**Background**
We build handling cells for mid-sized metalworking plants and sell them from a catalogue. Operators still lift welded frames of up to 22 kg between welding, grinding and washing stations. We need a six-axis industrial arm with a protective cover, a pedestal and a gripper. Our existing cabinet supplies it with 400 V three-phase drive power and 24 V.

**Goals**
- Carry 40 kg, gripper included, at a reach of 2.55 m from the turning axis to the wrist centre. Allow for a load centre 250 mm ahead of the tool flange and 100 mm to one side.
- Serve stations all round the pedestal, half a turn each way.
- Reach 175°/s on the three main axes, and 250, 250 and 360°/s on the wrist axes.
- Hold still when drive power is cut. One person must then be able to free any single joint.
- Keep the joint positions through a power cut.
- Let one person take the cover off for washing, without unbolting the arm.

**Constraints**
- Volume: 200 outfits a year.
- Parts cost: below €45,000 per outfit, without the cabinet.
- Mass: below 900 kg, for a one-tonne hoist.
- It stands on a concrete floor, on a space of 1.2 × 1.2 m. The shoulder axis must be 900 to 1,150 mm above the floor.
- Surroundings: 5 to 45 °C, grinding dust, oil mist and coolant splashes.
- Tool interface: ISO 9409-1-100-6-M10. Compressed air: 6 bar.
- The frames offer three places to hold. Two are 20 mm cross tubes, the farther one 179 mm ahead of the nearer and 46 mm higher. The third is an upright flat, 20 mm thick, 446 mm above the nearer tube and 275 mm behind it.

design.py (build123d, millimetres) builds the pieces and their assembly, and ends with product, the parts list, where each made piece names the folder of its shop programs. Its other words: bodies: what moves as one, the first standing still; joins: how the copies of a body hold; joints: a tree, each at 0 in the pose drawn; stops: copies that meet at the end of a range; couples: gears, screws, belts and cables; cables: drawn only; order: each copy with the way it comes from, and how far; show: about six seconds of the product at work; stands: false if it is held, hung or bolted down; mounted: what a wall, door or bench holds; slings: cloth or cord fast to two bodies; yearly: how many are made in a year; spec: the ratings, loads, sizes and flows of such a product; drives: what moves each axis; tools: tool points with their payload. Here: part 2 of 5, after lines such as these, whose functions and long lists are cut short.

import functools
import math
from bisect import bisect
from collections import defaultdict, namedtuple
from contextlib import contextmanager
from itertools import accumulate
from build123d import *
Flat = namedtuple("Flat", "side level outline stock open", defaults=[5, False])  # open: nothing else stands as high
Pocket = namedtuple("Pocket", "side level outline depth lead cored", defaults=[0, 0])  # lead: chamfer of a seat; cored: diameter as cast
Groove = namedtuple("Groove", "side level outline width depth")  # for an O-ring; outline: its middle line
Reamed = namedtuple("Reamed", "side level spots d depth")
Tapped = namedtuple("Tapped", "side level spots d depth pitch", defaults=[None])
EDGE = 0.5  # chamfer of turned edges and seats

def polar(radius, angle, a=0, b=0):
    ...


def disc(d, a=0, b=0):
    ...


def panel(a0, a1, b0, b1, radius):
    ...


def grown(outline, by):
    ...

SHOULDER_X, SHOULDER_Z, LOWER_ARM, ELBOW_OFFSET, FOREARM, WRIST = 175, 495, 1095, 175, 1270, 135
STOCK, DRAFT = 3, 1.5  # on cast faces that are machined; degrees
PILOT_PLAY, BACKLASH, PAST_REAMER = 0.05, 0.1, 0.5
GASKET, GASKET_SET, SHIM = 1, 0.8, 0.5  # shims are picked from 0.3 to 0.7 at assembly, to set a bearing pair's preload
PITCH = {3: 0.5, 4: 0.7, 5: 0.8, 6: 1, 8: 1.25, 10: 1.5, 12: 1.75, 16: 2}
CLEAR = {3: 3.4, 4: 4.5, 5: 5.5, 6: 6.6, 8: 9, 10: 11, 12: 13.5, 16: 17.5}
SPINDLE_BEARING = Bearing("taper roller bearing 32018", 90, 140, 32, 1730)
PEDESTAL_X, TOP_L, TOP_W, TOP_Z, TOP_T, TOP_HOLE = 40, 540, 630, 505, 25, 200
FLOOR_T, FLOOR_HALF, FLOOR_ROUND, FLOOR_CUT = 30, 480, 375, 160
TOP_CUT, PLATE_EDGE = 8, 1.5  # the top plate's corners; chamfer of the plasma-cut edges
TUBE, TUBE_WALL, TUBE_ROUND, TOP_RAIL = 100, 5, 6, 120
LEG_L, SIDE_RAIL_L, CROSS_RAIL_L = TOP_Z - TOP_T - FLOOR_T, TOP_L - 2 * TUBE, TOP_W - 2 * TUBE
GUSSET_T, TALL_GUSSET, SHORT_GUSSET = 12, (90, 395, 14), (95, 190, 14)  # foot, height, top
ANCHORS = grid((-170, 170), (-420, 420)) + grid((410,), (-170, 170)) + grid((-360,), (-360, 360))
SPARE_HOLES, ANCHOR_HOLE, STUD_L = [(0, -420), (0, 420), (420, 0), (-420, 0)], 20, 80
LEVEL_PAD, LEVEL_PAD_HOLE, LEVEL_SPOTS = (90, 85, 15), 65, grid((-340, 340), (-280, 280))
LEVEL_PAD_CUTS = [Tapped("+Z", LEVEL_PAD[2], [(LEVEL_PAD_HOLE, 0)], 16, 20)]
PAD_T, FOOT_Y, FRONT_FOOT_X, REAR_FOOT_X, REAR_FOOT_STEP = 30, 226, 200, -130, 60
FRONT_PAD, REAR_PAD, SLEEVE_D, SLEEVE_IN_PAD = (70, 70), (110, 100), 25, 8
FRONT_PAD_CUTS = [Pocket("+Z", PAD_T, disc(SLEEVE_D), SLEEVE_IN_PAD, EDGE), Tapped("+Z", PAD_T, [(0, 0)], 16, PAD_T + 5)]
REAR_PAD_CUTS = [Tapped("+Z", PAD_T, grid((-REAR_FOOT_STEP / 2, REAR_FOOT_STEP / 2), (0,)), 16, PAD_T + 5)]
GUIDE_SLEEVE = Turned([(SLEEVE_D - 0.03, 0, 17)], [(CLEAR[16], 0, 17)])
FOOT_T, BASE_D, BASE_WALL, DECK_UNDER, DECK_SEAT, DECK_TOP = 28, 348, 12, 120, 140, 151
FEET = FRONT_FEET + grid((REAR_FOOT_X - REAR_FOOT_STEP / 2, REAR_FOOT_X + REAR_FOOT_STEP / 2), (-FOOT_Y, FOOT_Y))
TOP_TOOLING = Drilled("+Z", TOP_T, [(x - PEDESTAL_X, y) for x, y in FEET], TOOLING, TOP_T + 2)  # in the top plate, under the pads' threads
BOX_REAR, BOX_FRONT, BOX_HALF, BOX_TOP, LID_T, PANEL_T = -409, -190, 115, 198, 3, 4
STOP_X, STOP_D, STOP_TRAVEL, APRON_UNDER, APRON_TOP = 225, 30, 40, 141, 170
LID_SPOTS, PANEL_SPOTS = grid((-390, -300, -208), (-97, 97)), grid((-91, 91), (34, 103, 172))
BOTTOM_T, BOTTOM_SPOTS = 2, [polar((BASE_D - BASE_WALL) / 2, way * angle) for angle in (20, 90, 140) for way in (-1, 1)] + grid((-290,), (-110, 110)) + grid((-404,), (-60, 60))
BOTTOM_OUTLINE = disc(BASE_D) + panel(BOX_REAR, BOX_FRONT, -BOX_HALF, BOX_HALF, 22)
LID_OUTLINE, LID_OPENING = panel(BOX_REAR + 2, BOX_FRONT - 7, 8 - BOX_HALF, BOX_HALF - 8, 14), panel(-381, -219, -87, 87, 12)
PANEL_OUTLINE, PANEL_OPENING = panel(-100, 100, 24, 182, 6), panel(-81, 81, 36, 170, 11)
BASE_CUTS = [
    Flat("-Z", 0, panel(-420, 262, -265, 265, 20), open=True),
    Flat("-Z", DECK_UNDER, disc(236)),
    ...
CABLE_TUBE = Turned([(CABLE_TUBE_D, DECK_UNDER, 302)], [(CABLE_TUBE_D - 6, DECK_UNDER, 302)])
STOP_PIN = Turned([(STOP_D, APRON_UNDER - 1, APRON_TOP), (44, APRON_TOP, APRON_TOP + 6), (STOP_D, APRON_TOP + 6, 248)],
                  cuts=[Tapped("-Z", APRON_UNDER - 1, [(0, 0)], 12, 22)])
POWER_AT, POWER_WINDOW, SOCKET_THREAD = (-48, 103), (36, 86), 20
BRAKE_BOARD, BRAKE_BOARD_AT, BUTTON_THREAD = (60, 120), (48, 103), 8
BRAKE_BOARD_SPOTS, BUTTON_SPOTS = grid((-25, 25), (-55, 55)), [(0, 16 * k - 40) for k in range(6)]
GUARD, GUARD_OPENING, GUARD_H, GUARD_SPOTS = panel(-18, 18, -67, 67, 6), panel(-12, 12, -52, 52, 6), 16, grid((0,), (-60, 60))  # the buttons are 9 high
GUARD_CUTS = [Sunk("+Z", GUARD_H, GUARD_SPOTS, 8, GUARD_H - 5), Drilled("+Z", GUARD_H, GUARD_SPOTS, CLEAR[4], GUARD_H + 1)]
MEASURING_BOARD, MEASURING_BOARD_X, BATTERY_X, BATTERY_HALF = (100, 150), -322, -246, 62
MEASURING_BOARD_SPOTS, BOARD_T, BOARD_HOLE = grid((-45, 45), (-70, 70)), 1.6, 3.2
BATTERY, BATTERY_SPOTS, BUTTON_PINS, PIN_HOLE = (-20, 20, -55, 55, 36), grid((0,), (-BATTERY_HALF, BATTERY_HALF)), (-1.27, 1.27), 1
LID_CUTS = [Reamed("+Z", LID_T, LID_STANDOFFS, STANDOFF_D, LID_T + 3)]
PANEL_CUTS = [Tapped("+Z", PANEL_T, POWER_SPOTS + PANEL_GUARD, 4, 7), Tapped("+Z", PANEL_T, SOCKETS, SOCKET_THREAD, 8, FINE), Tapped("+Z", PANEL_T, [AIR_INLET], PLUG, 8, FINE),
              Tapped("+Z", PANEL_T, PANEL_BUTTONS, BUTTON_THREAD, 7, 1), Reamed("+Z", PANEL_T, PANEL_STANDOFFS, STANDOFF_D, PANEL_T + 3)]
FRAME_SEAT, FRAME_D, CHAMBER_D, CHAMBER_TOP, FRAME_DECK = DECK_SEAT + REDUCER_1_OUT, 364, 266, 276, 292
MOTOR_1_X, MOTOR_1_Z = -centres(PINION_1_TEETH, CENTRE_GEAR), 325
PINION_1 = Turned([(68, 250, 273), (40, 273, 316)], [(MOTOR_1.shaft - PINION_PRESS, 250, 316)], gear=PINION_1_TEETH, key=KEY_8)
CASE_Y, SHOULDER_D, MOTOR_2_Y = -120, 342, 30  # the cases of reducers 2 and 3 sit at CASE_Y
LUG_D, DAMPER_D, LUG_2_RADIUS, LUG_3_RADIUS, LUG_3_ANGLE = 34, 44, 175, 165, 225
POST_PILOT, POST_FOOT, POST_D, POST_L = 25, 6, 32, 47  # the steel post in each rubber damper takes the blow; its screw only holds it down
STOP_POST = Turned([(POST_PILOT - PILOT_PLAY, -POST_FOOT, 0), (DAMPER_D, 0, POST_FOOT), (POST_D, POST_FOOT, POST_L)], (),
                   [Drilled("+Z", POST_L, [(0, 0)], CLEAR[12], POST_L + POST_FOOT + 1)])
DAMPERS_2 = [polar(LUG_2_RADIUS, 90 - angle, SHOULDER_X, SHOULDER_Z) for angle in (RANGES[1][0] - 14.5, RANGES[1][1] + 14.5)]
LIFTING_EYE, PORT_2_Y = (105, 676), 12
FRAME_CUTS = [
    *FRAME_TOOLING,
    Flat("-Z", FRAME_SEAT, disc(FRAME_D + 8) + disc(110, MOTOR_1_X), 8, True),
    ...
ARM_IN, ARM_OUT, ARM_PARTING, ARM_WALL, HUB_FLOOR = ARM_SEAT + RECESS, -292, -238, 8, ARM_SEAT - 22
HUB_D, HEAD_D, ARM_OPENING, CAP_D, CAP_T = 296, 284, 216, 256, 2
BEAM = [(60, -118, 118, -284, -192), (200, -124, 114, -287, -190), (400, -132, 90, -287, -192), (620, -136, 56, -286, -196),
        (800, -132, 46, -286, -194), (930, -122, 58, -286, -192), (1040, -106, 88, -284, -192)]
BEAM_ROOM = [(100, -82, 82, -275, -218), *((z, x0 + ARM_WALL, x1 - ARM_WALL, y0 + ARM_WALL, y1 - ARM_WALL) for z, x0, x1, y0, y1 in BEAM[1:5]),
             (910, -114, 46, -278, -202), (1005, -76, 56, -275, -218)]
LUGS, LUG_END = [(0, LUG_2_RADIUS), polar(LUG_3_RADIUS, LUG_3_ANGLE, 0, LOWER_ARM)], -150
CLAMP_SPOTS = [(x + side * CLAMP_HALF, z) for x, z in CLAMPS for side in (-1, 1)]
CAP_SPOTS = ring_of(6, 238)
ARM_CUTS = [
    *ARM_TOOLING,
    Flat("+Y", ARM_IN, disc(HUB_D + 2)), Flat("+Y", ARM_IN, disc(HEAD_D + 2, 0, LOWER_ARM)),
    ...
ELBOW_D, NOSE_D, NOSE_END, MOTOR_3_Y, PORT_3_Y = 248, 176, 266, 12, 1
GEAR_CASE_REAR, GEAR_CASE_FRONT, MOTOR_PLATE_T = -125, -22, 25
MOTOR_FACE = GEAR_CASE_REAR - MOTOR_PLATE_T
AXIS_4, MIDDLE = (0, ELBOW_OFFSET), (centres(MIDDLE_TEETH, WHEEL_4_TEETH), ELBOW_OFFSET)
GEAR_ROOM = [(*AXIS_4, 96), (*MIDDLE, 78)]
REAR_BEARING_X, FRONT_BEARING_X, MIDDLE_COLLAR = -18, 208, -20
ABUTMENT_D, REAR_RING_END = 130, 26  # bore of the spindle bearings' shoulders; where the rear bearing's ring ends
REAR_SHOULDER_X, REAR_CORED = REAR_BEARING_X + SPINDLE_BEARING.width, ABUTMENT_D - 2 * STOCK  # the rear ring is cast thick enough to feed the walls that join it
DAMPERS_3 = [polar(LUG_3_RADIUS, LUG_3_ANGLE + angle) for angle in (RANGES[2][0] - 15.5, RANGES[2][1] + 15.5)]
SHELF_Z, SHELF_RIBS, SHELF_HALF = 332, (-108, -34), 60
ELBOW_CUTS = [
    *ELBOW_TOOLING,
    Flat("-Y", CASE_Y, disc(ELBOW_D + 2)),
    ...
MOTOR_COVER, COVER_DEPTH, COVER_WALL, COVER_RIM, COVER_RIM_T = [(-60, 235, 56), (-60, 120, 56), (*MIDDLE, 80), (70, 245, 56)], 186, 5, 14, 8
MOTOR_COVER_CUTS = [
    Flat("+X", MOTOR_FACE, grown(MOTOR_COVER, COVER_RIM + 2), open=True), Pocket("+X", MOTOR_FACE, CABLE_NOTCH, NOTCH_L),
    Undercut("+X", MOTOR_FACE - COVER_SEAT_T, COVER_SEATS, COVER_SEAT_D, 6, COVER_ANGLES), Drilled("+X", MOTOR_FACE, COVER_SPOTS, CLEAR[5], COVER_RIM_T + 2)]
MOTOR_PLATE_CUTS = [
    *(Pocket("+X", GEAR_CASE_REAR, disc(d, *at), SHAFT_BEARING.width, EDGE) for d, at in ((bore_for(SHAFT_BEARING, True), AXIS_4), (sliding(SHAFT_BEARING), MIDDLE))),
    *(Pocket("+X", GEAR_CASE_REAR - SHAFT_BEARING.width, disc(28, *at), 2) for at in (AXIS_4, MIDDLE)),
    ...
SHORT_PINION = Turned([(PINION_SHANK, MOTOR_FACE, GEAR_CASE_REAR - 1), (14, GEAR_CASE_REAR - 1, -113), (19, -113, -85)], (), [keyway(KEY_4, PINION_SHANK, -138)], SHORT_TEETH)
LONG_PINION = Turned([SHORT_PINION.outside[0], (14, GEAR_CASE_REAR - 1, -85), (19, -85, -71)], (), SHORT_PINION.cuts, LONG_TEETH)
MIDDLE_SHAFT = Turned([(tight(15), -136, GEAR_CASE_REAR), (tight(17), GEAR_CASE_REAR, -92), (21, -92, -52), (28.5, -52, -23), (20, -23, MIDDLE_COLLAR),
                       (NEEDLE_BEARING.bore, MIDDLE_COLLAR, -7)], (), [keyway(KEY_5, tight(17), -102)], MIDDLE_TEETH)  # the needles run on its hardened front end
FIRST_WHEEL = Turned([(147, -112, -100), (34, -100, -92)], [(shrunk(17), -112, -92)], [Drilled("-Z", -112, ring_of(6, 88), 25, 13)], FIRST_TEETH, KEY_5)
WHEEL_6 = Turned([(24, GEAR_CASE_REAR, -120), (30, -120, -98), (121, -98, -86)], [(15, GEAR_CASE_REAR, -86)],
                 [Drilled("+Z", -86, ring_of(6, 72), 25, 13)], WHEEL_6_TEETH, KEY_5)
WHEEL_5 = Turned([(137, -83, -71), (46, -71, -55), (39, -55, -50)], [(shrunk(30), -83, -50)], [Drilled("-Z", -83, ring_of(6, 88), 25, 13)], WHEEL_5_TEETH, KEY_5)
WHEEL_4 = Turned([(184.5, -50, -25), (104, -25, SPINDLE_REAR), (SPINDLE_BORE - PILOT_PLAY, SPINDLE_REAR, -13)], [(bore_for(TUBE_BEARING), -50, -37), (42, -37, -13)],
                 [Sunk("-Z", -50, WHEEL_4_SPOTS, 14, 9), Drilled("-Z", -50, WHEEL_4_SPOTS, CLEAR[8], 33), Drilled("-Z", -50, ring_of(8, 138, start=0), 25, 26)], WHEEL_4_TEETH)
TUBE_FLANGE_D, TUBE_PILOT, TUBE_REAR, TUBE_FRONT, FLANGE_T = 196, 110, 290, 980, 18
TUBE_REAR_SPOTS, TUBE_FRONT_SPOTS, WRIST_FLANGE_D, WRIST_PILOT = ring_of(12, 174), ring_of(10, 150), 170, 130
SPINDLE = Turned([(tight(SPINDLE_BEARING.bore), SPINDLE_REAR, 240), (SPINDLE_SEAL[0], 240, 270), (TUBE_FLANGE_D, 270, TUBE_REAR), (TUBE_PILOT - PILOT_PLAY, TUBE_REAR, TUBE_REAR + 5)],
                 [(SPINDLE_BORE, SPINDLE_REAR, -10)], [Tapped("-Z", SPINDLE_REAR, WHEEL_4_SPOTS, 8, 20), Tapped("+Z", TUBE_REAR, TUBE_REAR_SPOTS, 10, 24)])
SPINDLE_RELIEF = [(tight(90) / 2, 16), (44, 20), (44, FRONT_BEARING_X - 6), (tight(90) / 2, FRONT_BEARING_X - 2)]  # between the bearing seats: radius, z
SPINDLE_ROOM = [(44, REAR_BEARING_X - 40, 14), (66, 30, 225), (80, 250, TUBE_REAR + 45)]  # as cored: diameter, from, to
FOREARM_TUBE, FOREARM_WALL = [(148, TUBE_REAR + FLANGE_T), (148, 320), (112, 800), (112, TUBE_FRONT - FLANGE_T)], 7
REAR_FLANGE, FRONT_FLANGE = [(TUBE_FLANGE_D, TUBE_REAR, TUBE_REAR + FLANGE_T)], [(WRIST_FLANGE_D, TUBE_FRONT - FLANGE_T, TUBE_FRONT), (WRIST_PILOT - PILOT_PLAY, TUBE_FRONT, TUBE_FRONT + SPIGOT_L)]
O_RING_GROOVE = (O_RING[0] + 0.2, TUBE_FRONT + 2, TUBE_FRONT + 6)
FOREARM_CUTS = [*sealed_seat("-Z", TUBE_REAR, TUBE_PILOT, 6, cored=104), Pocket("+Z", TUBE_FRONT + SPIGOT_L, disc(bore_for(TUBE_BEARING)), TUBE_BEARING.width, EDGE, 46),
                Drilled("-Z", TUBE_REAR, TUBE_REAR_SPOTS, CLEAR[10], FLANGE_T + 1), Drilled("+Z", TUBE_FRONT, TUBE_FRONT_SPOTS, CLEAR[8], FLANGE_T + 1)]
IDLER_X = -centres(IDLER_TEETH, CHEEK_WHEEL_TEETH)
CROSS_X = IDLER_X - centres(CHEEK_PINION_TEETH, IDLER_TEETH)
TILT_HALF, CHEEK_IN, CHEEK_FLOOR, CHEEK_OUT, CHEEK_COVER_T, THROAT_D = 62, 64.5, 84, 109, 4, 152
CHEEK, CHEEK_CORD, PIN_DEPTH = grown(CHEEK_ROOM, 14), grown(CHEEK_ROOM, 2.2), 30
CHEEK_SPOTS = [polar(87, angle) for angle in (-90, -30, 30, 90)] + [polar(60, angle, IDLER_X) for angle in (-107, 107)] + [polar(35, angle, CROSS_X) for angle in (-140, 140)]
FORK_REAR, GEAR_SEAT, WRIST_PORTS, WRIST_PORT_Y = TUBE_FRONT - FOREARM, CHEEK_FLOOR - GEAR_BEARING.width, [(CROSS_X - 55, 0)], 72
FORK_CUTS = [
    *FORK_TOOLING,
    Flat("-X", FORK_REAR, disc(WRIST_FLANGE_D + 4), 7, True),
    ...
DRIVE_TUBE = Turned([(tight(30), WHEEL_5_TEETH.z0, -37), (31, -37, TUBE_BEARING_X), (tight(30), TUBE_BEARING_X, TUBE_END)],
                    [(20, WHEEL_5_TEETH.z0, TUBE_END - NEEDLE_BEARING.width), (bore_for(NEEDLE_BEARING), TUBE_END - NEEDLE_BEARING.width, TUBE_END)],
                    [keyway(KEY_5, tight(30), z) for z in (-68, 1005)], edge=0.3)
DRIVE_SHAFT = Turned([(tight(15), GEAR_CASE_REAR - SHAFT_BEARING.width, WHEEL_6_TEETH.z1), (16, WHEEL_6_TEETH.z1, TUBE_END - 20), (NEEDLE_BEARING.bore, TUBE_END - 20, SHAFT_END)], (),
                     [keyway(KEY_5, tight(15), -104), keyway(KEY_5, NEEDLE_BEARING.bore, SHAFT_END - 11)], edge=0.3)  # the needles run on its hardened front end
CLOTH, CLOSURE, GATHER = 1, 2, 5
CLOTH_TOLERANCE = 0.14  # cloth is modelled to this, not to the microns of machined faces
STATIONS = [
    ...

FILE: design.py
    (343, 170, 0, (215, -346, 50), (0, -122, 130), (6, 160, 90), (349, 308, 100), (718, 331, 35), (835, 70, 20), (574, -105, 100)),
    (353, 215, 0, (218, -338, 55), (0, -126, 130), (18, 185, 100), (334, 304, 100), (660, 305, 35), (812, 50, 15), (565, -118, 90)),
    (350, 275, 0, (205, -322, 55), (0, -200, 120), (12, 175, 110), (260, 335, 100), (610, 240, 80), (622, -30, 35), (490, -200, 110)),
    (346, 340, 0, (188, -308, 50), (3, -294, 65), (0, 150, 120), (177, 365, 110), (594, 190, 110), (598, -98, 35), (365, -296, 110)),
    (359, 420, 0, (189, -304, 40), (0, -304, 45), (10, 130, 120), (117, 425, 70), (598, 260, 170), (598, -92, 25), (344, -304, 70)),
    (387, 500, 0, (209, -303, 40), (28, -304, 50), (0, 60, 140), (130, 425, 50), (624, 290, 200), (621, -90, 22), (366, -303, 40)),
    (402, 580, 0, (220, -303, 40), (80, -303, 55), (0, 30, 150), (147, 415, 50), (632, 270, 200), (632, -88, 22), (371, -303, 30)),
    (385, 640, 0, (201, -303, 40), (87, -303, 50), (0, 10, 140), (148, 290, 100), (609, 170, 130), (614, -86, 14), (354, -303, 30)),
    (374, 665, 0, (188, -303, 40), (70, -300, 50), (0, -10, 130), (147, 200, 100), (500, 110, 110), (470, -120, 60), (357, -303, 30)),
    (358, 705, 0, (170, -303, 40), (57, -298, 50), (0, -30, 120), (149, 90, 100), (388, 30, 100), (380, -180, 70), (346, -303, 35)),
    (290, 790, 0, (100, -302, 40), (3, -294, 45), (0, -100, 70), (131, -35, 90), (296, -70, 70), (296, -220, 60), (263, -302, 40)),
    (276, 930, 0, (82, -301, 40), (0, -278, 50), (0, -115, 60), (140, -85, 90), (293, -115, 70), (303, -230, 60), (263, -301, 40)),
    (245, 1090, 0, (45, -300, 35), (0, -266, 45), (2, -120, 55), (131, -90, 90), (291, -120, 70), (296, -230, 60), (256, -300, 40)),
    (224, 1290, 0, (14, -301, 25), (0, -255, 40), (6, -90, 55), (133, -60, 90), (280, -100, 70), (288, -230, 60), (252, -301, 40)),
    (230, 1410, 4, (14, -301, 25), (0, -255, 40), (12, 45, 40), (132, 80, 100), (304, 10, 90), (309, -220, 70), (262, -301, 35)),
    (242, 1463, 18, (2, -302, 20), (0, -240, 50), (28, 215, 70), (135, 300, 60), (345, 190, 120), (358, -170, 90), (260, -302, 22)),
    (259, 1479, 36, (5, -302, 18), (0, -230, 50), (38, 280, 40), (174, 310, 70), (454, 200, 110), (474, -135, 70), (298, -302, 14)),
    (275, 1489, 50, (6, -302, 18), (0, -225, 50), (34, 285, 40), (190, 305, 80), (523, 215, 70), (530, -128, 55), (304, -302, 12)),
    (283, 1494, 62, (7, -302, 18), (0, -215, 50), (30, 260, 60), (219, 285, 110), (584, 200, 60), (600, -112, 35), (290, -302, 12)),
    (295, 1501, 74, (18, -301, 20), (0, -208, 55), (20, 200, 90), (240, 265, 130), (615, 110, 60), (634, -62, 25), (252, -302, 12)),
    (305, 1501, 80, (28, -298, 24), (0, -200, 55), (14, 160, 90), (245, 245, 130), (575, 95, 60), (582, -70, 30), (226, -300, 16)),
    (335, 1496, 87, (29, -262, 35), (0, -180, 60), (4, 125, 80), (223, 220, 130), (500, 110, 55), (500, -88, 45), (180, -280, 40)),
    (407, 1478, 90, (29, -175, 40), (0, -115, 55), (4, 95, 75), (197, 195, 120), (429, 110, 70), (429, -100, 65), (160, -212, 80)),
    (478, 1418, 90, (37, -135, 45), (0, -80, 50), (4, 84, 70), (170, 158, 110), (410, 85, 70), (410, -80, 60), (158, -165, 90)),
    (505, 1402, 90, (39, -125, 45), (0, -70, 50), (4, 80, 70), (158, 145, 110), (352, 85, 85), (352, -85, 85), (158, -152, 90)),
    (555, 1362, 90, (44, -112, 45), (0, -60, 50), (9, 75, 70), (148, 130, 100), (317, 75, 80), (317, -75, 80), (157, -135, 80)),
    (610, 1326, 90, (49, -105, 45), (0, -52, 50), (9, 70, 70), (141, 122, 90), (295, 68, 75), (295, -68, 75), (154, -124, 75)),
    (750, 1251, 90, (44, -92, 45), (0, -45, 45), (9, 60, 60), (136, 118, 80), (272, 60, 70), (272, -60, 70), (150, -110, 70)),
    (890, 1192, 90, (36, -78, 40), (0, -38, 40), (9, 52, 55), (105, 116, 60), (215, 52, 60), (215, -52, 60), (119, -94, 60)),
    (975, 1160, 90, (32, -62, 35), (0, -30, 35), (7, 56, 45), (92, 118, 50), (186, 60, 50), (186, -44, 50), (102, -81, 50))]
# The wrist section, in the forearm's coordinates; its neck lies under the end of the forearm sleeve
WRIST_STATIONS = [
    (800, -69, 90, (15, -45, 40), (0, 14, 40), (37, 62, 40), (98, 64, 40), (137, 17, 40), (125, -42, 40), (71, -70, 40)),
    (830, -69, 90, (17, -47, 40), (0, 12, 40), (35, 61, 40), (96, 65, 40), (137, 19, 40), (127, -40, 40), (73, -70, 40)),
    (895, -70, 90, (25, -56, 40), (0, 0, 40), (26, 59, 40), (100, 72, 40), (160, 30, 40), (156, -36, 40), (92, -76, 40)),
    (935, -92, 90, (74, -88, 40), (0, -52, 45), (0, 45, 45), (77, 90, 45), (154, 66, 40), (176, 0, 40), (150, -68, 40)),
    (968, -114, 90, (119, -106, 45), (0, -72, 55), (0, 62, 55), (104, 112, 55), (192, 80, 45), (218, 0, 45), (194, -80, 45)),
    (1020, -96, 90, (118, -120, 40), (0, -102, 60), (0, 100, 60), (96, 122, 55), (184, 100, 50), (198, 0, 50), (184, -102, 50)),
    (1090, -100, 90, (134, -121, 30), (0, -124, 60), (0, 124, 60), (100, 122, 55), (192, 124, 45), (198, 0, 50), (192, -124, 45)),
    (1180, -127, 90, (169, -120, 30), (0, -122, 52), (0, 122, 52), (127, 121, 55), (225, 121, 20), (225, 0, 50), (225, -121, 20)),
    (1220, -134, 90, (178, -120, 30), (0, -122, 50), (0, 122, 50), (134, 121, 55), (233, 121, 14), (232, 0, 50), (233, -121, 14)),
    (1290, -128, 90, (174, -120, 30), (0, -122, 45), (0, 122, 45), (128, 121, 55), (227, 121, 14), (226, 0, 50), (227, -121, 14)),
    (1340, -112, 90, (154, -120, 25), (0, -120, 45), (0, 120, 45), (112, 121, 50), (186, 121, 14), (192, 0, 50), (186, -121, 14)),
    (1369, -102, 90, (142, -118, 25), (0, -108, 55), (0, 100, 55), (107, 126, 45), (168, 104, 25), (188, 0, 40), (168, -104, 20)),
    (1392, -60, 90, (98, -72, 40), (33, -63, 40), (0, -7, 40), (23, 55, 40), (85, 75, 40), (140, 39, 40), (146, -27, 40))]
# Folds in the side view: from x, z to x, z, height, width
FOLDS = [
    (-210, 635, 85, 270, 16, 13), (-200, 645, 20, 590, 8, 12), (30, 590, 145, 565, 9, 11), (-210, 565, -95, 270, 9, 14), (-90, 315, 100, 220, 9, 13),
    (-130, 240, -20, 125, 8, 12), (-20, 125, 115, 115, 10, 12), (-225, 275, -190, 105, 14, 12), (-190, 125, -20, 5, 12, 12), (-305, 175, -250, 65, 10, 12),
    (-470, 50, -235, 5, 9, 12), (120, 20, 280, 90, 12, 12), (150, -5, 305, 20, 14, 12), (135, 105, 330, 155, 9, 12), (165, 170, 325, 350, 9, 14),
    (230, 180, 350, 440, 9, 14), (310, 600, 350, 695, 10, 13), (245, 590, 235, 855, 9, 13), (300, 625, 295, 815, 8, 12), (100, 370, 35, 555, 6, 12),
    (-35, 1080, 15, 1240, 7, 11), (-25, 995, 80, 1240, 9, 11), (-10, 925, 135, 1215, 10, 12), (5, 845, 180, 1160, 9, 12), (15, 775, 185, 1010, 7, 12),
    (25, 665, 150, 805, 5, 12), (180, 885, 205, 1265, 6, 11), (225, 1100, 270, 845, 8, 12), (135, 1265, 210, 1425, 7, 11), (190, 1320, 235, 1465, 7, 10),
    (275, 1730, 415, 1520, 14, 13), (320, 1705, 480, 1480, 11, 12), (350, 1750, 470, 1605, 9, 11), (385, 1795, 510, 1645, 9, 11), (405, 1870, 480, 1760, 10, 11),
    (425, 1675, 550, 1535, 9, 11), (455, 1565, 535, 1675, 8, 11), (505, 1465, 590, 1650, 9, 11), (550, 1425, 655, 1550, 9, 11), (610, 1380, 655, 1550, 9, 10),
    (5, 1865, -25, 1750, 6, 12), (100, 2005, 15, 1805, 4, 14), (195, 2005, 195, 1785, 4, 14), (675, 1535, 760, 1310, 11, 11), (725, 1525, 845, 1295, 11, 11),
    (790, 1465, 890, 1250, 9, 10), (850, 1415, 960, 1280, 9, 10), (645, 1380, 875, 1220, 9, 10), (905, 1365, 965, 1300, 6, 9),
    (-34, 1790, -22, 1715, 24, 17), (255, 1690, 345, 1520, 10, 13), (345, 1830, 470, 1715, 8, 10), (430, 1880, 490, 1790, 11, 10), (440, 1640, 540, 1470, 8, 11),
    (-170, 420, -120, 200, 9, 12), (-60, 230, 100, 150, 9, 12), (-430, 205, -260, 200, 8, 11), (215, 25, 300, 70, 16, 13), (20, 1150, 110, 1285, 6, 10), (60, 1110, 165, 1280, 6, 10)]
WRIST_FOLDS = [(940, -70, 1070, -55, 9, 10), (960, -45, 1120, -50, 7, 10), (945, 60, 1030, 50, 6, 10), (1110, -85, 1260, -100, 8, 10),
               (1240, -100, 1320, -75, 7, 10), (1355, -80, 1345, 20, 6, 9), (880, 20, 950, 70, 7, 9), (1010, -20, 1180, -75, 7, 10), (1150, 95, 1160, 70, 6, 9)]
# Each section: stations, the first and last that it spans, folds, points round a ring, step between rings, height of the seam's welt,
# in which hook-and-loop tape closes the body part. The sleeve's stations are counted from the one before its hem
COVER = {"sleeve": (STATIONS[4:], 1, 12, FOLDS, 150, 16, 4), "hood": (STATIONS, 16, 29, FOLDS, 140, 16, 2),
         "forearm": (STATIONS, 29, 32, FOLDS, 64, 10, 2), "wrist": (WRIST_STATIONS, 0, 7, WRIST_FOLDS, 68, 12, 0),
         "gaiter": (WRIST_STATIONS, 7, 9, WRIST_FOLDS, 68, 10, 0), "cuff": (WRIST_STATIONS, 9, 12, WRIST_FOLDS, 68, 10, 0)}


# ---- Modelling helpers
WAYS = {"+X": (1, 0, 0), "-X": (-1, 0, 0), "+Y": (0, 1, 0), "-Y": (0, -1, 0), "+Z": (0, 0, 1), "-Z": (0, 0, -1)}
LOW = (Align.CENTER, Align.CENTER, Align.MIN)


def point(side, level, a=0, b=0):
    return Vector({"X": (level, a, b), "Y": (a, level, b), "Z": (a, b, level)}[side[1]])


def plane(side, level=0, a=0, b=0):
    """The plane across an axis at that level, facing that side."""
    return Plane(point(side, level, a, b), x_dir=(0, 1, 0) if side[1] == "X" else (1, 0, 0), z_dir=WAYS[side])


def on(side, level=0, a=0, b=0):
    return plane(side, level, a, b).location


def rim(outline):
    """The arcs (circle, start, sweep) on which a band round the outline's circles lies, counter-clockwise."""
    outermost = [max(outline, key=lambda c: polar(c[0], angle)[0] + polar(c[1], angle)[1] + c[2]) for angle in (k + 0.5 for k in range(360))]
    circles = [c for c, before in zip(outermost, outermost[-1:] + outermost) if c != before]
    leave = [math.degrees(math.atan2(q[1] - p[1], q[0] - p[0]) - math.acos((p[2] - q[2]) / math.dist(p[:2], q[:2]))) for p, q in zip(circles, circles[1:] + circles[:1])]
    return [(circle, leave[k - 1], (leave[k] - leave[k - 1]) % 360) for k, circle in enumerate(circles)]


def hull(outline, side="+Z", level=0):
    """The face that a band round the outline's circles encloses."""
    if len(outline) == 1:
        return Face(Wire.make_circle(outline[0][2], plane(side, level, *outline[0][:2])))
    arcs, edges, spot = rim(outline), [], lambda circle, angle: point(side, level, *polar(circle[2], angle, *circle[:2]))
    for (circle, start, sweep), (following, *_) in zip(arcs, arcs[1:] + arcs[:1]):
        edges += [Edge.make_three_point_arc(*(spot(circle, start + k * sweep / 2) for k in range(3))), Edge.make_line(spot(circle, start + sweep), spot(following, start + sweep))]
    return facing(Face(Wire(edges)), side)


def facing(face, side):
    return face if face.normal_at().dot(Vector(WAYS[side])) > 0 else -face


def polygon(corners, side="+Z", level=0):
    return facing(Face(Wire.make_polygon([point(side, level, *corner) for corner in corners])), side)


def prism(side, level, outline, height, draft=0, mode=Mode.ADD):
    """Extrudes an outline from a level toward a side."""
    extrude(hull(outline, side, level), amount=height, taper=draft, mode=mode)


def block(x0, x1, y0, y1, z0, z1, mode=Mode.ADD):
    with Locations((x0, y0, z0)):
        Box(x1 - x0, y1 - y0, z1 - z0, align=Align.MIN, mode=mode)


def lying(axis, start, end, outline, pull, parting=0, draft=DRAFT):
    """A prism along an axis that lies in the mould's parting; its ends are drafted toward the pull."""
    solid = Solid.extrude(hull(outline, "+" + axis, start - 20), Vector(WAYS["+" + axis]) * (end - start + 40))
    along, across = Vector(WAYS["+" + axis]), Vector(WAYS["+" + pull])
    box = solid.bounding_box()
    reach = max(box.max.dot(across) - parting, parting - box.min.dot(across)) + 1
    lean, third = reach * math.tan(math.radians(draft)), along.cross(across)
    corners = [(start, -reach), (start - lean, 0), (start, reach), (end, reach), (end + lean, 0), (end, -reach)]
    return solid & Solid.extrude(Face(Wire.make_polygon([along * a + across * (b + parting) - third * 2000 for a, b in corners])), third * 4000)


def rib(side, low, high, foot, top):
    """A drafted rib from the rectangle foot at one level to the rectangle top at another; each is (a0, a1, b0, b1)."""
    return Solid.make_loft([Wire.make_polygon([point(side, level, *c) for c in ((a0, b0), (a1, b0), (a1, b1), (a0, b1))])
                            for level, (a0, a1, b0, b1) in ((low, foot), (high, top))], ruled=True)


def thread_pitch(cut):
    return cut.pitch or PITCH[cut.d]


def machine(cuts):
    """Takes the machined features off the piece that is being built."""
    for cut in cuts:
        if isinstance(cut, Flat):
            prism(cut.side, cut.level, cut.outline, cut.stock, mode=Mode.SUBTRACT)
        elif isinstance(cut, Pocket):
            extrude(hull(cut.outline, cut.side, cut.level), amount=-cut.depth, mode=Mode.SUBTRACT)
            if cut.lead:
                (a, b, radius), = cut.outline
                with Locations(on(cut.side, cut.level, a, b) * Pos(0, 0, -cut.lead)):
                    Cone(radius, radius + cut.lead, cut.lead, align=LOW, mode=Mode.SUBTRACT)
        elif isinstance(cut, Groove):
            outer, inner = (hull(grown(cut.outline, way * cut.width / 2), cut.side, cut.level) for way in (1, -1))
            extrude(facing(Face(outer.outer_wire(), [inner.outer_wire()]), cut.side), amount=-cut.depth, mode=Mode.SUBTRACT)
        else:
            with Locations(*(on(cut.side, cut.level, *spot) * Rot(180, 0, 0) for spot in cut.spots)):
                Cylinder(cut.d / 2, cut.depth, align=LOW, mode=Mode.SUBTRACT)
                if isinstance(cut, Tapped):
                    Cylinder((cut.d - thread_pitch(cut)) / 2, cut.depth + 2 * thread_pitch(cut), align=LOW, mode=Mode.SUBTRACT)
                elif isinstance(cut, Reamed):
                    Cylinder(round(cut.d - 0.2, 1) / 2, cut.depth + PAST_REAMER, align=LOW, mode=Mode.SUBTRACT)


def contour(steps, inside=False, gear=None, edge=EDGE):
    """The (radius, z) corners of a row of steps, with their outer edges chamfered."""
    way, corners = -1 if inside else 1, []
    for k, (d, z0, z1) in enumerate(steps):
        for z, other, into in ((z0, k - 1, 1), (z1, k + 1, -1)):
            proud = not 0 <= other < len(steps) or way * (d - steps[other][0]) > 2 * edge
            pair = [(d / 2 - way * edge, z), (d / 2, z + into * edge)] if proud and not (gear and (z0, z1) == gear[2:]) else [(d / 2, z)]
            corners += pair[::into]
    return corners


def spin(corners, mode=Mode.ADD):
    """Revolves (radius, z) corners about z."""
    revolve(Face(Wire.make_polygon([(r, 0, z) for r, z in corners])), Axis.Z, mode=mode)


def to_axis(corners):
    return [(0, corners[0][1]), *corners, (0, corners[-1][1])]


def flank(module, teeth, radius, backlash=BACKLASH):
    """Half of an involute tooth's angle at a radius, in degrees; 20 degree teeth, radial under the base circle."""
    pitch, involute = module * teeth / 2, lambda angle: math.tan(angle) - angle
    base = pitch * math.cos(math.radians(20))
    return math.degrees((math.pi * module / 2 - backlash) / (2 * pitch) + involute(math.radians(20)) - involute(math.acos(min(base / radius, 1))))


def gear_face(gear):
    """A spur gear's outline at its lower face, with a tooth on +x."""
    pitch, edges = gear.module * gear.teeth / 2, []
    root, tip = pitch - 1.25 * gear.module, pitch + gear.module
    low = max(root, pitch * math.cos(math.radians(20)))
    spot = lambda radius, k, way: Vector(*polar(radius, 360 * k / gear.teeth + way * flank(gear.module, gear.teeth, radius)), gear.z0)
    for k in range(gear.teeth):
        for way in (-1, 1):
            edges.append(Edge.make_three_point_arc(*(spot(radius, k, way) for radius in (low, (low + tip) / 2, tip))))
            if low > root:
                edges.append(Edge.make_line(spot(root, k, way), spot(low, k, way)))
        edges += [Edge.make_line(spot(tip, k, -1), spot(tip, k, 1)), Edge.make_line(spot(root, k, 1), spot(root, k + 1, -1))]
    return facing(Face(Wire(edges)), "+Z")


def hub_keyway(key, bore, z0, z1):
    block(0, bore / 2 + key.in_hub, -key.width / 2, key.width / 2, z0 - 1, z1 + 1, Mode.SUBTRACT)


def turn(piece):
    """Builds a round piece: blank, teeth, bore, keyway, holes."""
    gear, outside = piece.gear, contour(piece.outside, False, piece.gear, piece.edge)
    if gear:
        tip, root = gear.module * (gear.teeth / 2 + 1), gear.module * (gear.teeth / 2 - 1.3)
        outside = [(root if abs(r - tip) < 1e-6 else r, z) for r, z in outside]
    spin(to_axis(outside))
    if gear:
        extrude(gear_face(gear), amount=gear.z1 - gear.z0)
    if piece.inside:
        spin(to_axis(contour(piece.inside, True, edge=piece.edge)), Mode.SUBTRACT)
    if piece.key:
        hub_keyway(piece.key, round(piece.inside[0][0]), *piece.inside[0][1:])
    machine(piece.cuts)


def holes(spots, d, side="+Z"):
    """Clearance holes right through the piece that is being built."""
    with Locations(*(on(side, 0, *spot) for spot in spots)):
        Cylinder(d / 2, 4000, mode=Mode.SUBTRACT)


def flow(rows, step, first=0, last=-1):
    """Rows of numbers at even steps, closer at the ends, on curves that pass through the given ones and never overshoot them."""
    spans = [max(abs(v - u) for u, v in zip(a, b)) for a, b in zip(rows, rows[1:])]
    rates = [[(v - u) / h for u, v in zip(a, b)] for a, b, h in zip(rows, rows[1:], spans)]
    slopes = [rates[0], *([2 * p * q / (p + q) if p * q > 0 else 0 for p, q in zip(a, b)] for a, b in zip(rates, rates[1:])), rates[-1]]
    starts, out = [0, *accumulate(spans)], []
    count = 2 * int((length := starts[last] - starts[first]) / step / 2) + 1
    for i in (0, 0.3, *range(1, count), count - 0.3, count):
        k = min(bisect(starts, s := starts[first] + length * i / count), len(spans)) - 1
        t, h = (s - starts[k]) / spans[k], spans[k]
        out.append([(1 + 2 * t) * (1 - t) ** 2 * a + t * (1 - t) ** 2 * h * p + t * t * (3 - 2 * t) * b + t * t * (t - 1) * h * q
                    for a, b, p, q in zip(rows[k], rows[k + 1], slopes[k], slopes[k + 1])])
    return out


def girth(numbers, count):
    """The cloth's way round one station, from the seam on: straight between the corners, round over them. Complex points, evenly spaced."""
    corners, line, out = [complex(u, y) for u, y in zip(numbers[0::3], numbers[1::3])], [], []
    for k, (corner, reach) in enumerate(zip(corners, numbers[2::3])):
        a, b = (corner + (other - corner) * min(reach / abs(other - corner), 0.49) for other in (corners[k - 1], corners[(k + 1) % len(corners)]))
        line += [(1 - t / 12) ** 2 * a + 2 * t / 12 * (1 - t / 12) * corner + (t / 12) ** 2 * b for t in range(13)]
    line = line[6:] + line[:7]
    run = [0, *accumulate(abs(b - a) for a, b in zip(line, line[1:]))]
    for k in range(count):
        i = bisect(run, s := run[-1] * k / count) - 1
        out.append(line[i] + (line[i + 1] - line[i]) * (s - run[i]) / (run[i + 1] - run[i]))
    return out


def fold_height(x, z, folds):
    """How far the folds lift the cloth at a place of the side view."""
    total = 0
    for x0, z0, x1, z1, height, width in folds:
        place = complex(x - x0, z - z0) / (run := complex(x1 - x0, z1 - z0))
        if -0.1 < place.real < 1.1 and abs(across := place.imag * abs(run) / width) < 3.5:
            total += (height * math.sin(math.pi * (place.real + 0.1) / 1.2) ** 1.5 * math.exp(-across ** 2 / 1.5)) ** 2
    return math.sqrt(total)


@functools.cache
def drape(section):
    """The inside and the outside of one section of the cover, each as rings of points. The folds die out at the sewn ends, and the hem is gathered."""
    stations, first, last, folds, count, step, welt = COVER[section]
    rows, inside, outside, ways = flow([(*s[:3], *(v for corner in s[3:] for v in corner)) for s in stations], step, first, last), [], [], []
    for i, (x, z, tilt, *numbers) in enumerate(rows):
        c, s, ring, slack = math.cos(math.radians(tilt)), math.sin(math.radians(tilt)), girth(numbers, count), min(max(min(i, len(rows) - 1 - i) - 1, 0), 3) / 3
        outward = [(w := ring[(k + 1) % count] - ring[k - 1]) / abs(w) * 1j for k in range(count)]
        gather = GATHER * (1 - slack) * (z < STATIONS[6][1] and section == "sleeve")
        ring = [p + n * (slack * fold_height(x - c * p.real, z + s * p.real, folds) + welt * (k == 0) + gather * math.sin(k * math.pi / 5) ** 2) for k, (p, n) in enumerate(zip(ring, outward))]
        inside.append([Vector(x - c * p.real, p.imag, z + s * p.real) for p in ring])
        ways.append(Vector(s, 0, c))
    for i, ring in enumerate(inside):
        outside.append([])
        for k, spot in enumerate(ring):
            along = inside[min(i + 1, len(rows) - 1)][k] - inside[max(i - 1, 0)][k]
            normal = (ring[(k + 1) % count] - ring[k - 1]).cross(along).normalized()
            if i in (0, len(rows) - 1):
                normal -= along * (normal.dot(ways[i]) / along.dot(ways[i]))
            outside[-1].append(spot + normal * CLOTH)
    return inside, outside


def curve(points):
    return Edge.make_spline(points, parameters=list(range(len(points))))


def stuffed(rings):
    """The solid that a row of rings encloses."""
    return Solid.make_loft([Wire([curve(ring + ring[:1])]) for ring in rings])


def soft(solid):
    for corner in solid.vertices():
        corner.wrapped.TShape().Tolerance(CLOTH_TOLERANCE)
    return solid


def sewn(section):
    """One section of the cover: inside, outside and the two cut edges."""
    (inner, *inner_ends), (outer, *outer_ends) = (stuffed(rings).faces() for rings in drape(section))
    return soft(Solid(Shell([inner, outer, *(Face(a.outer_wire(), [b.outer_wire()]) for a, b in zip(outer_ends, inner_ends))])))


def cover_section(section):
    with BuildPart() as cloth:
        add(sewn(section), clean=False)
    return cloth.part


def make_arm_sleeve():
    return cover_section("sleeve")


def make_elbow_hood():
    return cover_section("hood")


def make_forearm_sleeve():
    return cover_section("forearm")


def make_wrist_sleeve():
    return cover_section("wrist")


def make_wrist_gaiter():
    return cover_section("gaiter")


def make_cuff():
    return cover_section("cuff")


def make_closure_strip():
    """Hook-and-loop tape over the wrist sleeve's seam."""
    sections = []
    for inside, outside in [*zip(*drape("wrist")), *(pair for section in ("gaiter", "cuff") for pair in list(zip(*drape(section)))[1:])]:
        under, over = ([outside[k] + (outside[k] - inside[k]) * (lift / CLOTH) for k in (-1, 0, 1)] for lift in (0, CLOSURE))
        sections.append(Wire([curve(over), Edge.make_line(over[-1], under[-1]), curve(under[::-1]), Edge.make_line(under[0], over[0])]))
    with BuildPart() as strip:
        add(soft(Solid.make_loft(sections)))
    return strip.part


# ---- Pedestal
def make_floor_plate():
    with BuildPart() as plate:
        with BuildSketch() as outline:
            Rectangle(2 * FLOOR_HALF, 2 * FLOOR_HALF)
            fillet(outline.vertices().group_by(Axis.X)[-1], FLOOR_ROUND)
            chamfer(outline.vertices().group_by(Axis.X)[0], FLOOR_CUT)
        extrude(amount=FLOOR_T)
        chamfer(plate.faces().sort_by(Axis.Z)[-1].edges(), PLATE_EDGE)
        holes(ANCHORS + SPARE_HOLES + LEVEL_SPOTS, ANCHOR_HOLE)
    return plate.part


def box_tube(width, height, length):
    with BuildPart() as tube:
        with BuildSketch():
            RectangleRounded(width, height, TUBE_ROUND)
            RectangleRounded(width - 2 * TUBE_WALL, height - 2 * TUBE_WALL, TUBE_ROUND - TUBE_WALL, mode=Mode.SUBTRACT)
        extrude(amount=length / 2, both=True)
    return tube.part


def make_leg():
    return box_tube(TUBE, TUBE, LEG_L)


def make_side_rail():
    return box_tube(TUBE, TUBE, SIDE_RAIL_L)


def make_cross_rail():
    return box_tube(TUBE, TUBE, CROSS_RAIL_L)


def make_top_side_rail():
    return box_tube(TUBE, TOP_RAIL, SIDE_RAIL_L)


def make_top_cross_rail():
    return box_tube(TUBE, TOP_RAIL, CROSS_RAIL_L)


def gusset_corners(foot, height, top):
    return [(0, 0), (foot, 0), (foot, top), (top, height), (0, height)]


def gusset(*sizes):
    with BuildPart() as plate:
        extrude(polygon(gusset_corners(*sizes)), amount=GUSSET_T)
    return plate.part


def make_tall_gusset():
    return gusset(*TALL_GUSSET)


def make_short_gusset():
    return gusset(*SHORT_GUSSET)


def make_top_plate():
    with BuildPart() as plate:
        with BuildSketch() as outline:
            Rectangle(TOP_L, TOP_W)
            chamfer(outline.vertices(), TOP_CUT)
            Circle(TOP_HOLE / 2, mode=Mode.SUBTRACT)
        extrude(amount=TOP_T)
        chamfer(plate.edges().filter_by(Plane.XY), PLATE_EDGE)
        machine([TOP_TOOLING])
    return plate.part


def make_levelling_pad():
    with BuildPart() as pad:
        length, width, thickness = LEVEL_PAD
        prism("+Z", 0, panel(0, length, -width / 2, width / 2, 4), thickness)
        machine(LEVEL_PAD_CUTS)
    return pad.part


def make_front_pad():
    with BuildPart() as pad:
        Box(*FRONT_PAD, PAD_T, align=LOW)
        machine(FRONT_PAD_CUTS)
    return pad.part


def make_rear_pad():
    with BuildPart() as pad:
        Box(*REAR_PAD, PAD_T, align=LOW)
        machine(REAR_PAD_CUTS)
    return pad.part


def round_piece(piece):
    with BuildPart() as part:
        turn(piece)
    return part.part


def make_guide_sleeve():
    return round_piece(GUIDE_SLEEVE)


# ---- Base
@functools.cache
def base_pattern():
    """Drum, four ribbed feet, the connection box behind and the stop's apron in front; parted under the feet."""
    with BuildPart() as pattern:
        prism("+Z", -STOCK, disc(BASE_D), DECK_TOP + STOCK, DRAFT)
        for feet in (FEET[:1], FEET[1:2], FEET[2::2], FEET[3::2]):
            x, y = (sum(values) / len(feet) for values in zip(*feet))
            prism("+Z", -STOCK, [(*foot, 32) for foot in feet] + disc(150, 0.3 * x, 0.3 * y), FOOT_T + 2 * STOCK, DRAFT)
            add(Rot(0, 0, math.degrees(math.atan2(y, x))) * rib("+Z", FOOT_T, 118, (150, math.hypot(x, y) - 34, -9, 9), (154, 171, -6, 6)))
        prism("+Z", -STOCK, panel(BOX_REAR - 2 * STOCK, BOX_FRONT, -BOX_HALF, BOX_HALF, 22), BOX_TOP + 2 * STOCK, 1.1)
        prism("+Z", -STOCK, panel(-240, -100, -84, 84, 20), 122, DRAFT)
        prism("+Z", -STOCK, panel(158, 260, -74, 74, 20), APRON_TOP + 2 * STOCK, DRAFT)
    return pattern.part


@functools.cache
def base_core():
    """The hollow of drum and box, and apart from it the room under the stop pin; both open below, with their prints."""
    rooms = [(disc(BASE_D - 2 * BASE_WALL), DECK_UNDER - STOCK), (panel(BOX_REAR + 10, BOX_FRONT - 10, 10 - BOX_HALF, BOX_HALF - 10, 14), BOX_TOP - 16),
             (panel(-240, -100, -73, 73, 12), 108), (panel(177, 250, -64, 64, 14), APRON_UNDER)]
    with BuildPart() as core:
        for outline, top in rooms:
            prism("+Z", -STOCK, outline, top + STOCK, DRAFT)
            prism("-Z", -STOCK, outline, 40, DRAFT)
        prism("+Z", DECK_UNDER - 10, disc(66), 75, 2)
        prism("+Z", BOX_TOP - 20, LID_OPENING, 50, 2)
    return core.part


def make_base():
    with BuildPart() as base:
        add(base_pattern())
        add(base_core(), mode=Mode.SUBTRACT)
        machine(BASE_CUTS)
    return base.part


def make_cable_tube():
    return round_piece(CABLE_TUBE)


def make_stop_pin():
    return round_piece(STOP_PIN)


def make_box_lid():
    with BuildPart() as lid:
        prism("+Z", 0, LID_OUTLINE, LID_T)
        holes(LID_SPOTS, CLEAR[5])
        machine(LID_CUTS)
    return lid.part


def make_connector_plate():
    """Flat, with the base's y and z as its x and y."""
    with BuildPart() as plate:
        prism("+Z", 0, PANEL_OUTLINE, PANEL_T)
        with Locations(POWER_AT):
            Box(*POWER_WINDOW, 4 * PANEL_T, mode=Mode.SUBTRACT)
        holes(PANEL_SPOTS, CLEAR[5])
        machine(PANEL_CUTS)
    return plate.part


def make_button_guard():
    """A frame round the brake release buttons, higher than they are."""
    with BuildPart() as guard:
        prism("+Z", 0, GUARD, GUARD_H)
        prism("+Z", 0, GUARD_OPENING, GUARD_H, mode=Mode.SUBTRACT)
        machine(GUARD_CUTS)
    return guard.part


def gasket(outline, opening, spots):
    with BuildPart() as sheet:
        prism("+Z", 0, outline, GASKET)
        prism("+Z", 0, grown(opening, 1), GASKET, mode=Mode.SUBTRACT)
        holes(spots, CLEAR[5])
    return sheet.part


def make_lid_gasket():
    return gasket(LID_OUTLINE, LID_OPENING, LID_SPOTS)


def make_connector_gasket():
    return gasket(PANEL_OUTLINE, PANEL_OPENING, PANEL_SPOTS)


def make_bottom_cover():
    with BuildPart() as cover:
        prism("+Z", 0, BOTTOM_OUTLINE, BOTTOM_T)
        holes(BOTTOM_SPOTS, CLEAR[5])
    return cover.part


def make_bottom_gasket():
    """A whole sheet, which seals under every wall of drum and box."""
    with BuildPart() as sheet:
        prism("+Z", 0, BOTTOM_OUTLINE, GASKET)
        holes(BOTTOM_SPOTS, CLEAR[5])
    return sheet.part


def bare_board(size, spots, pins=()):
    with BuildPart() as board:
        Box(*size, BOARD_T, align=LOW)
        holes(spots, BOARD_HOLE)
        if pins:
            holes(pins, PIN_HOLE)
    return board.part


def make_brake_release_board():
    return bare_board(BRAKE_BOARD, BRAKE_BOARD_SPOTS, [(x, y + pin) for x, y in BUTTON_SPOTS for pin in BUTTON_PINS])


def make_measurement_board():
    return bare_board(MEASURING_BOARD, MEASURING_BOARD_SPOTS)


# ---- Frame
@functools.cache
def frame_pattern():
    """Turntable, motor pad, neck and shoulder drum; parted at y = 0."""
    shoulder = SHOULDER_X, SHOULDER_Z
    with BuildPart() as pattern:
        add(lying("Z", FRAME_SEAT - 2.4, 252, disc(FRAME_D), "Y", draft=1.1))
        add(lying("Z", 245, FRAME_DECK, disc(CHAMBER_D + 30), "Y"))
        add(lying("Z", 285, 304, disc(140), "Y"))
        add(lying("Z", FRAME_SEAT - STOCK + 1, 300, disc(100, MOTOR_1_X), "Y"))
        for side, drum, neck, eye in (("-Y", STOCK - CASE_Y, 108, 22), ("+Y", 14, 13, 12)):
            prism(side, 0, panel(MOTOR_1_X - 78, MOTOR_1_X + 78, 282, MOTOR_1_Z + STOCK + 2, 6), 76, DRAFT)
            prism(side, 0, panel(-244, -180, 221, 252, 6), 18, DRAFT)  # the lug that meets the stop pin
            prism(side, 0, disc(SHOULDER_D, *shoulder), drum, DRAFT)
            prism(side, 0, [(SHOULDER_X, SHOULDER_Z - 60, 102), (88, 280, 32), (134, 272, 32)], neck, DRAFT)
            prism(side, 0, disc(56, *LIFTING_EYE) + disc(110, 125, 600), eye, DRAFT)
            for damper in DAMPERS_2:
                prism(side, 0, disc(50, *damper), drum, DRAFT)
        prism("+Y", 0, panel(SHOULDER_X - 77, SHOULDER_X + 77, SHOULDER_Z - 77, SHOULDER_Z + 77, 14), MOTOR_2_Y + STOCK, DRAFT)
        for x, reach in ((78, 128), (122, 88)):
            add(rib("+Y", 5, reach, (x - 9, x + 9, 270, 400), (x - 6, x + 6, 274, 296)))
    return pattern.part


@functools.cache
def frame_cores():
    """The gear chamber of axis 1 and the oil room of axis 2, with their prints."""
    shoulder = SHOULDER_X, SHOULDER_Z
    with BuildPart() as chamber:
        add(lying("Z", 160, 240, disc(CHAMBER_D), "Y"))
        prism("+Z", 230, disc(CHAMBER_D), CHAMBER_TOP - 230)
        prism("+Z", 246, disc(76, MOTOR_1_X), 60)
        add(lying("Z", 290, 370, disc(76, MOTOR_1_X), "Y"))
        add(lying("Z", 270, 318, disc(82), "Y"))
    with BuildPart() as oil_room:
        prism("-Y", -80, disc(243, *shoulder), 85, 1)
        prism("-Y", -4, disc(SHOULDER_D - 30, *shoulder), 80, DRAFT)
        prism("+Y", -10, disc(60, *shoulder), 75, DRAFT)
    return [chamber.part, oil_room.part]


def make_frame():
    with BuildPart() as frame:
        add(frame_pattern())
        add(frame_cores(), mode=Mode.SUBTRACT)
        machine(FRAME_CUTS)
    return frame.part


def make_axis_1_pinion():
    return round_piece(PINION_1)


def make_stop_post():
    return round_piece(STOP_POST)


def make_damper():
    return make_ring(POST_D, DAMPER_D, POST_L - POST_FOOT)


# ---- Lower arm
def beam(rows, round_by):
    """A smooth beam along z through rows (z, x0, x1, y0, y1); its sides lean in from the parting."""
    def section(z, x0, x1, y0, y1):
        edges = []
        for y in (y0, y1):
            way, lean = math.copysign(1, y - ARM_PARTING), 0.06 * abs(y - ARM_PARTING)
            foot, knee, top = ([Vector(x + k * inset, level, z) for x, k in ((x0, 1), (x1, -1))]
                               for inset, level in ((0, ARM_PARTING), (lean * (1 - round_by / abs(y - ARM_PARTING)), y - way * round_by), (lean + 1.4 * round_by, y)))
            corner = [Vector(x0 + lean, y, z), Vector(x1 - lean, y, z)]
            edges += [Edge.make_line(foot[k], knee[k]) for k in (0, 1)] + [Edge.make_bezier(knee[k], corner[k], top[k]) for k in (0, 1)] + [Edge.make_line(*top)]
        return Wire(edges)

    return Solid.make_loft([section(*row) for row in flow(rows, 110)])

@functools.cache
def arm_pattern():
    with BuildPart() as pattern:
        add(beam(BEAM, 26))
        for hub in (disc(HUB_D), disc(HEAD_D, 0, LOWER_ARM)):
            prism("+Y", ARM_PARTING, hub, ARM_IN + STOCK - ARM_PARTING, DRAFT)
            prism("-Y", ARM_PARTING, hub, ARM_PARTING - ARM_OUT + STOCK, DRAFT)
        prism("+Y", -200, disc(LUG_D + 2, *LUGS[0]), LUG_END + 200, DRAFT)
        prism("+Y", ARM_PARTING, disc(LUG_D + 4, *LUGS[1]), LUG_END - ARM_PARTING, DRAFT)
        prism("-Y", ARM_PARTING, disc(LUG_D + 4, *LUGS[1]), 30, DRAFT)
        for spot in CLAMP_SPOTS:
            prism("+Y", -202, disc(30, *spot), ARM_IN + STOCK + 202, 3)
    return pattern.part


@functools.cache
def arm_core():
    with BuildPart() as core:
        add(beam(BEAM_ROOM, 19))
        for z, hub, window in ((0, HUB_D, 120), (LOWER_ARM, HEAD_D, 90)):
            prism("-Y", HUB_FLOOR - STOCK, disc(hub - 22, 0, z), HUB_FLOOR - STOCK - ARM_OUT - 12, DRAFT)
            prism("-Y", ARM_OUT + 15, disc(ARM_OPENING, 0, z), 55, DRAFT)
            prism("+Y", HUB_FLOOR - 10, disc(window, 0, z), 70, DRAFT)
    return core.part


def make_lower_arm():
    with BuildPart() as arm:
        add(arm_pattern())
        add(arm_core(), mode=Mode.SUBTRACT)
        machine(ARM_CUTS)
    return arm.part


def make_arm_cap():
    with BuildPart() as cap:
        Cylinder(CAP_D / 2, CAP_T, align=LOW)
        holes(CAP_SPOTS, CLEAR[5])
    return cap.part


def make_arm_cap_gasket():
    return gasket(disc(CAP_D), disc(ARM_OPENING), CAP_SPOTS)


# ---- Elbow
@functools.cache
def elbow_pattern():
    """Drum of axis 3, gear case and nose of axis 4, and two ribs that carry equipment; parted at y = 0."""
    with BuildPart() as pattern:
        add(lying("X", GEAR_CASE_REAR - 2, -104, grown(GEAR_ROOM, 19), "Y", draft=1.1))
        add(lying("X", -110, GEAR_CASE_FRONT + 8, grown(GEAR_ROOM, 10), "Y"))
        add(lying("X", -20, NOSE_END + STOCK, disc(NOSE_D, *AXIS_4), "Y"))
        add(lying("X", -20, 2, disc(100, *AXIS_4) + disc(56, *MIDDLE), "Y"))
        for side, drum, web in (("-Y", STOCK - CASE_Y, 9), ("+Y", 4, 3)):
            prism(side, 0, disc(ELBOW_D), drum, DRAFT)
            prism(side, 0, [(70, -70, 20), (205, 100, 10), (90, 95, 10)], web, DRAFT)
            for x, z in DAMPERS_3:
                prism(side, 0, disc(48, x, z) + disc(44, 0.65 * x, 0.65 * z), drum, DRAFT)
            for x in SHELF_RIBS:
                prism(side, 0, panel(x - 13, x + 13, 245, SHELF_Z + STOCK + 2, 5), SHELF_HALF + 13, DRAFT)
        prism("+Y", 0, panel(-61, 61, -61, 61, 12), MOTOR_3_Y + STOCK, DRAFT)
    return pattern.part


@functools.cache
def elbow_cores():
    """The gear room of the wrist drives and the oil room of axis 3, with their prints."""
    with BuildPart() as gear_room:
        add(lying("X", -190, -110, GEAR_ROOM, "Y"))
        prism("+X", -120, GEAR_ROOM, GEAR_CASE_FRONT + 120)
        prism("+X", -40, disc(REAR_CORED, *AXIS_4), REAR_RING_END + 40)
        prism("+X", REAR_RING_END, disc(ABUTMENT_D, *AXIS_4), NOSE_END + 20 - REAR_RING_END)
        prism("+X", NOSE_END + STOCK, disc(NOSE_D, *AXIS_4), 20)
        add(lying("X", NOSE_END + 15, NOSE_END + 55, disc(NOSE_D, *AXIS_4), "Y"))
        prism("+X", REAR_RING_END, disc(NOSE_D - 20, *AXIS_4), FRONT_BEARING_X - 12 - REAR_RING_END)
    with BuildPart() as oil_room:
        prism("-Y", -16, disc(ELBOW_D - 24), 76, DRAFT)
        prism("+X", -140, disc(214, *AXIS_4), 140, mode=Mode.SUBTRACT)
        prism("+X", 0, disc(NOSE_D + 2, *AXIS_4), 140, mode=Mode.SUBTRACT)
        prism("-Y", -88, disc(193), 75, 1)
        prism("+Y", -20, disc(44), 62, DRAFT)
    return [gear_room.part, oil_room.part]


def make_elbow_housing():
    with BuildPart() as housing:
        add(elbow_pattern())
        add(elbow_cores(), mode=Mode.SUBTRACT)
        machine(ELBOW_CUTS)
    return housing.part


def make_motor_plate():
    with BuildPart() as plate:
        prism("+X", MOTOR_FACE, grown(MOTOR_COVER, COVER_RIM + 1), MOTOR_PLATE_T)
        machine(MOTOR_PLATE_CUTS)
    return plate.part


@functools.cache
def motor_cover_pattern():
    with BuildPart() as pattern:
        prism("-X", MOTOR_FACE + STOCK, grown(MOTOR_COVER, COVER_RIM + 1), COVER_RIM_T + STOCK, DRAFT)
        prism("-X", MOTOR_FACE + STOCK, MOTOR_COVER, COVER_DEPTH + STOCK, DRAFT)
        fillet(pattern.faces().sort_by(Axis.X)[0].edges(), 12)
    return pattern.part


@functools.cache
def motor_cover_core():
    with BuildPart() as core:
        prism("-X", MOTOR_FACE + STOCK, grown(MOTOR_COVER, -COVER_WALL), COVER_DEPTH + STOCK - COVER_WALL, DRAFT)
        fillet(core.faces().sort_by(Axis.X)[0].edges(), 12 - COVER_WALL)
        prism("+X", MOTOR_FACE + STOCK, grown(MOTOR_COVER, -COVER_WALL), 50, DRAFT)
    return core.part


def make_motor_cover():
    with BuildPart() as cover:
        add(motor_cover_pattern())
        add(motor_cover_core(), mode=Mode.SUBTRACT)
        machine(MOTOR_COVER_CUTS)
    return cover.part


def make_short_pinion():
    return round_piece(SHORT_PINION)


def make_long_pinion():
    return round_piece(LONG_PINION)


def make_intermediate_shaft():
    return round_piece(MIDDLE_SHAFT)


def make_intermediate_wheel():
    return round_piece(FIRST_WHEEL)


def make_axis_4_wheel():
    return round_piece(WHEEL_4)


def make_axis_5_wheel():
    return round_piece(WHEEL_5)


def make_axis_6_wheel():
    return round_piece(WHEEL_6)


# ---- Forearm
@functools.cache
def spindle_core():
    with BuildPart() as core:
        spin(to_axis([(d / 2, z) for d, z0, z1 in SPINDLE_ROOM for z in (z0, z1)]))
    return core.part


def make_spindle():
    with BuildPart() as spindle:
        turn(SPINDLE)
        spin([*SPINDLE_RELIEF, *((r + 1, z) for r, z in SPINDLE_RELIEF[::-3])], Mode.SUBTRACT)
        add(spindle_core(), mode=Mode.SUBTRACT)
    return spindle.part


@functools.cache
def forearm_core():
    (rear, _), _, (neck, waist), (_, front) = FOREARM_TUBE
    with BuildPart() as core:
        spin(to_axis([(TUBE_PILOT / 2 - STOCK, TUBE_REAR - 60), (TUBE_PILOT / 2 - STOCK, TUBE_REAR + 12), (rear / 2 - FOREARM_WALL - 1, TUBE_REAR + 34),
                      (neck / 2 - FOREARM_WALL, waist), (neck / 2 - FOREARM_WALL, front - 10), (23, front + 6), (23, TUBE_FRONT + 70)]))
    return core.part


def make_forearm_tube():
    with BuildPart() as tube:
        body = [(d / 2, z) for d, z in ((TUBE_FLANGE_D, TUBE_REAR + FLANGE_T), *FOREARM_TUBE, (WRIST_FLANGE_D, TUBE_FRONT - FLANGE_T))]
        spin(to_axis([*contour(REAR_FLANGE)[:-2], *body, *contour(FRONT_FLANGE)[2:]]))
        d, start, end = O_RING_GROOVE
        spin([(d / 2, start), (WRIST_PILOT, start), (WRIST_PILOT, end), (d / 2, end)], Mode.SUBTRACT)
        add(forearm_core(), mode=Mode.SUBTRACT)
        machine(FOREARM_CUTS)
    return tube.part


def make_spindle_shim():
    return make_ring(SPINDLE_BEARING.bore + 0.3, WHEEL_4.outside[1][0], SHIM)


def make_drive_tube():
    return round_piece(DRIVE_TUBE)


def make_drive_shaft():
    return round_piece(DRIVE_SHAFT)


# ---- Wrist
@functools.cache
def fork_pattern():
    """Flange, neck, throat and two cheeks; parted at z = 0."""
    with BuildPart() as pattern:
        add(lying("X", FORK_REAR - STOCK, FORK_REAR + 25, disc(WRIST_FLANGE_D), "Z"))
        add(lying("X", FORK_REAR + 20, CROSS_X - 10, disc(THROAT_D - 3), "Z"))
        add(lying("Y", -74, 74, disc(THROAT_D, CROSS_X), "Z"))
        inner, outer = CHEEK_IN + 2.5, CHEEK_OUT + STOCK
        add(lying("Y", inner, outer, CHEEK, "Z"))
        add(lying("Y", -outer, -inner, CHEEK, "Z"))
        for start, end in ((48, 70), (-70, -48)):  # bosses for the idler pins
            add(lying("Y", start, end, disc(44, IDLER_X), "Z"))
    return pattern.part


@functools.cache
def fork_core():
    with BuildPart() as core:
        add(lying("X", FORK_REAR - 90, FORK_REAR + 20, disc(124), "Z"))
        prism("+X", FORK_REAR + 12, disc(130), CROSS_X - FORK_REAR - 42)
        prism("+X", CROSS_X - 40, [(0, -13, 50), (0, 13, 50)], 40)
        prism("+Y", -52, disc(THROAT_D - 20, CROSS_X), 104)
    return core.part


def make_wrist_fork():
    with BuildPart() as fork:
        add(fork_pattern())
        add(fork_core(), mode=Mode.SUBTRACT)
        machine(FORK_CUTS)
    return fork.part


def make_cheek_cover():
    with BuildPart() as cover:
        prism("+Z", 0, CHEEK, CHEEK_COVER_T)
        holes(CHEEK_SPOTS, CLEAR[5])
    return cover.part
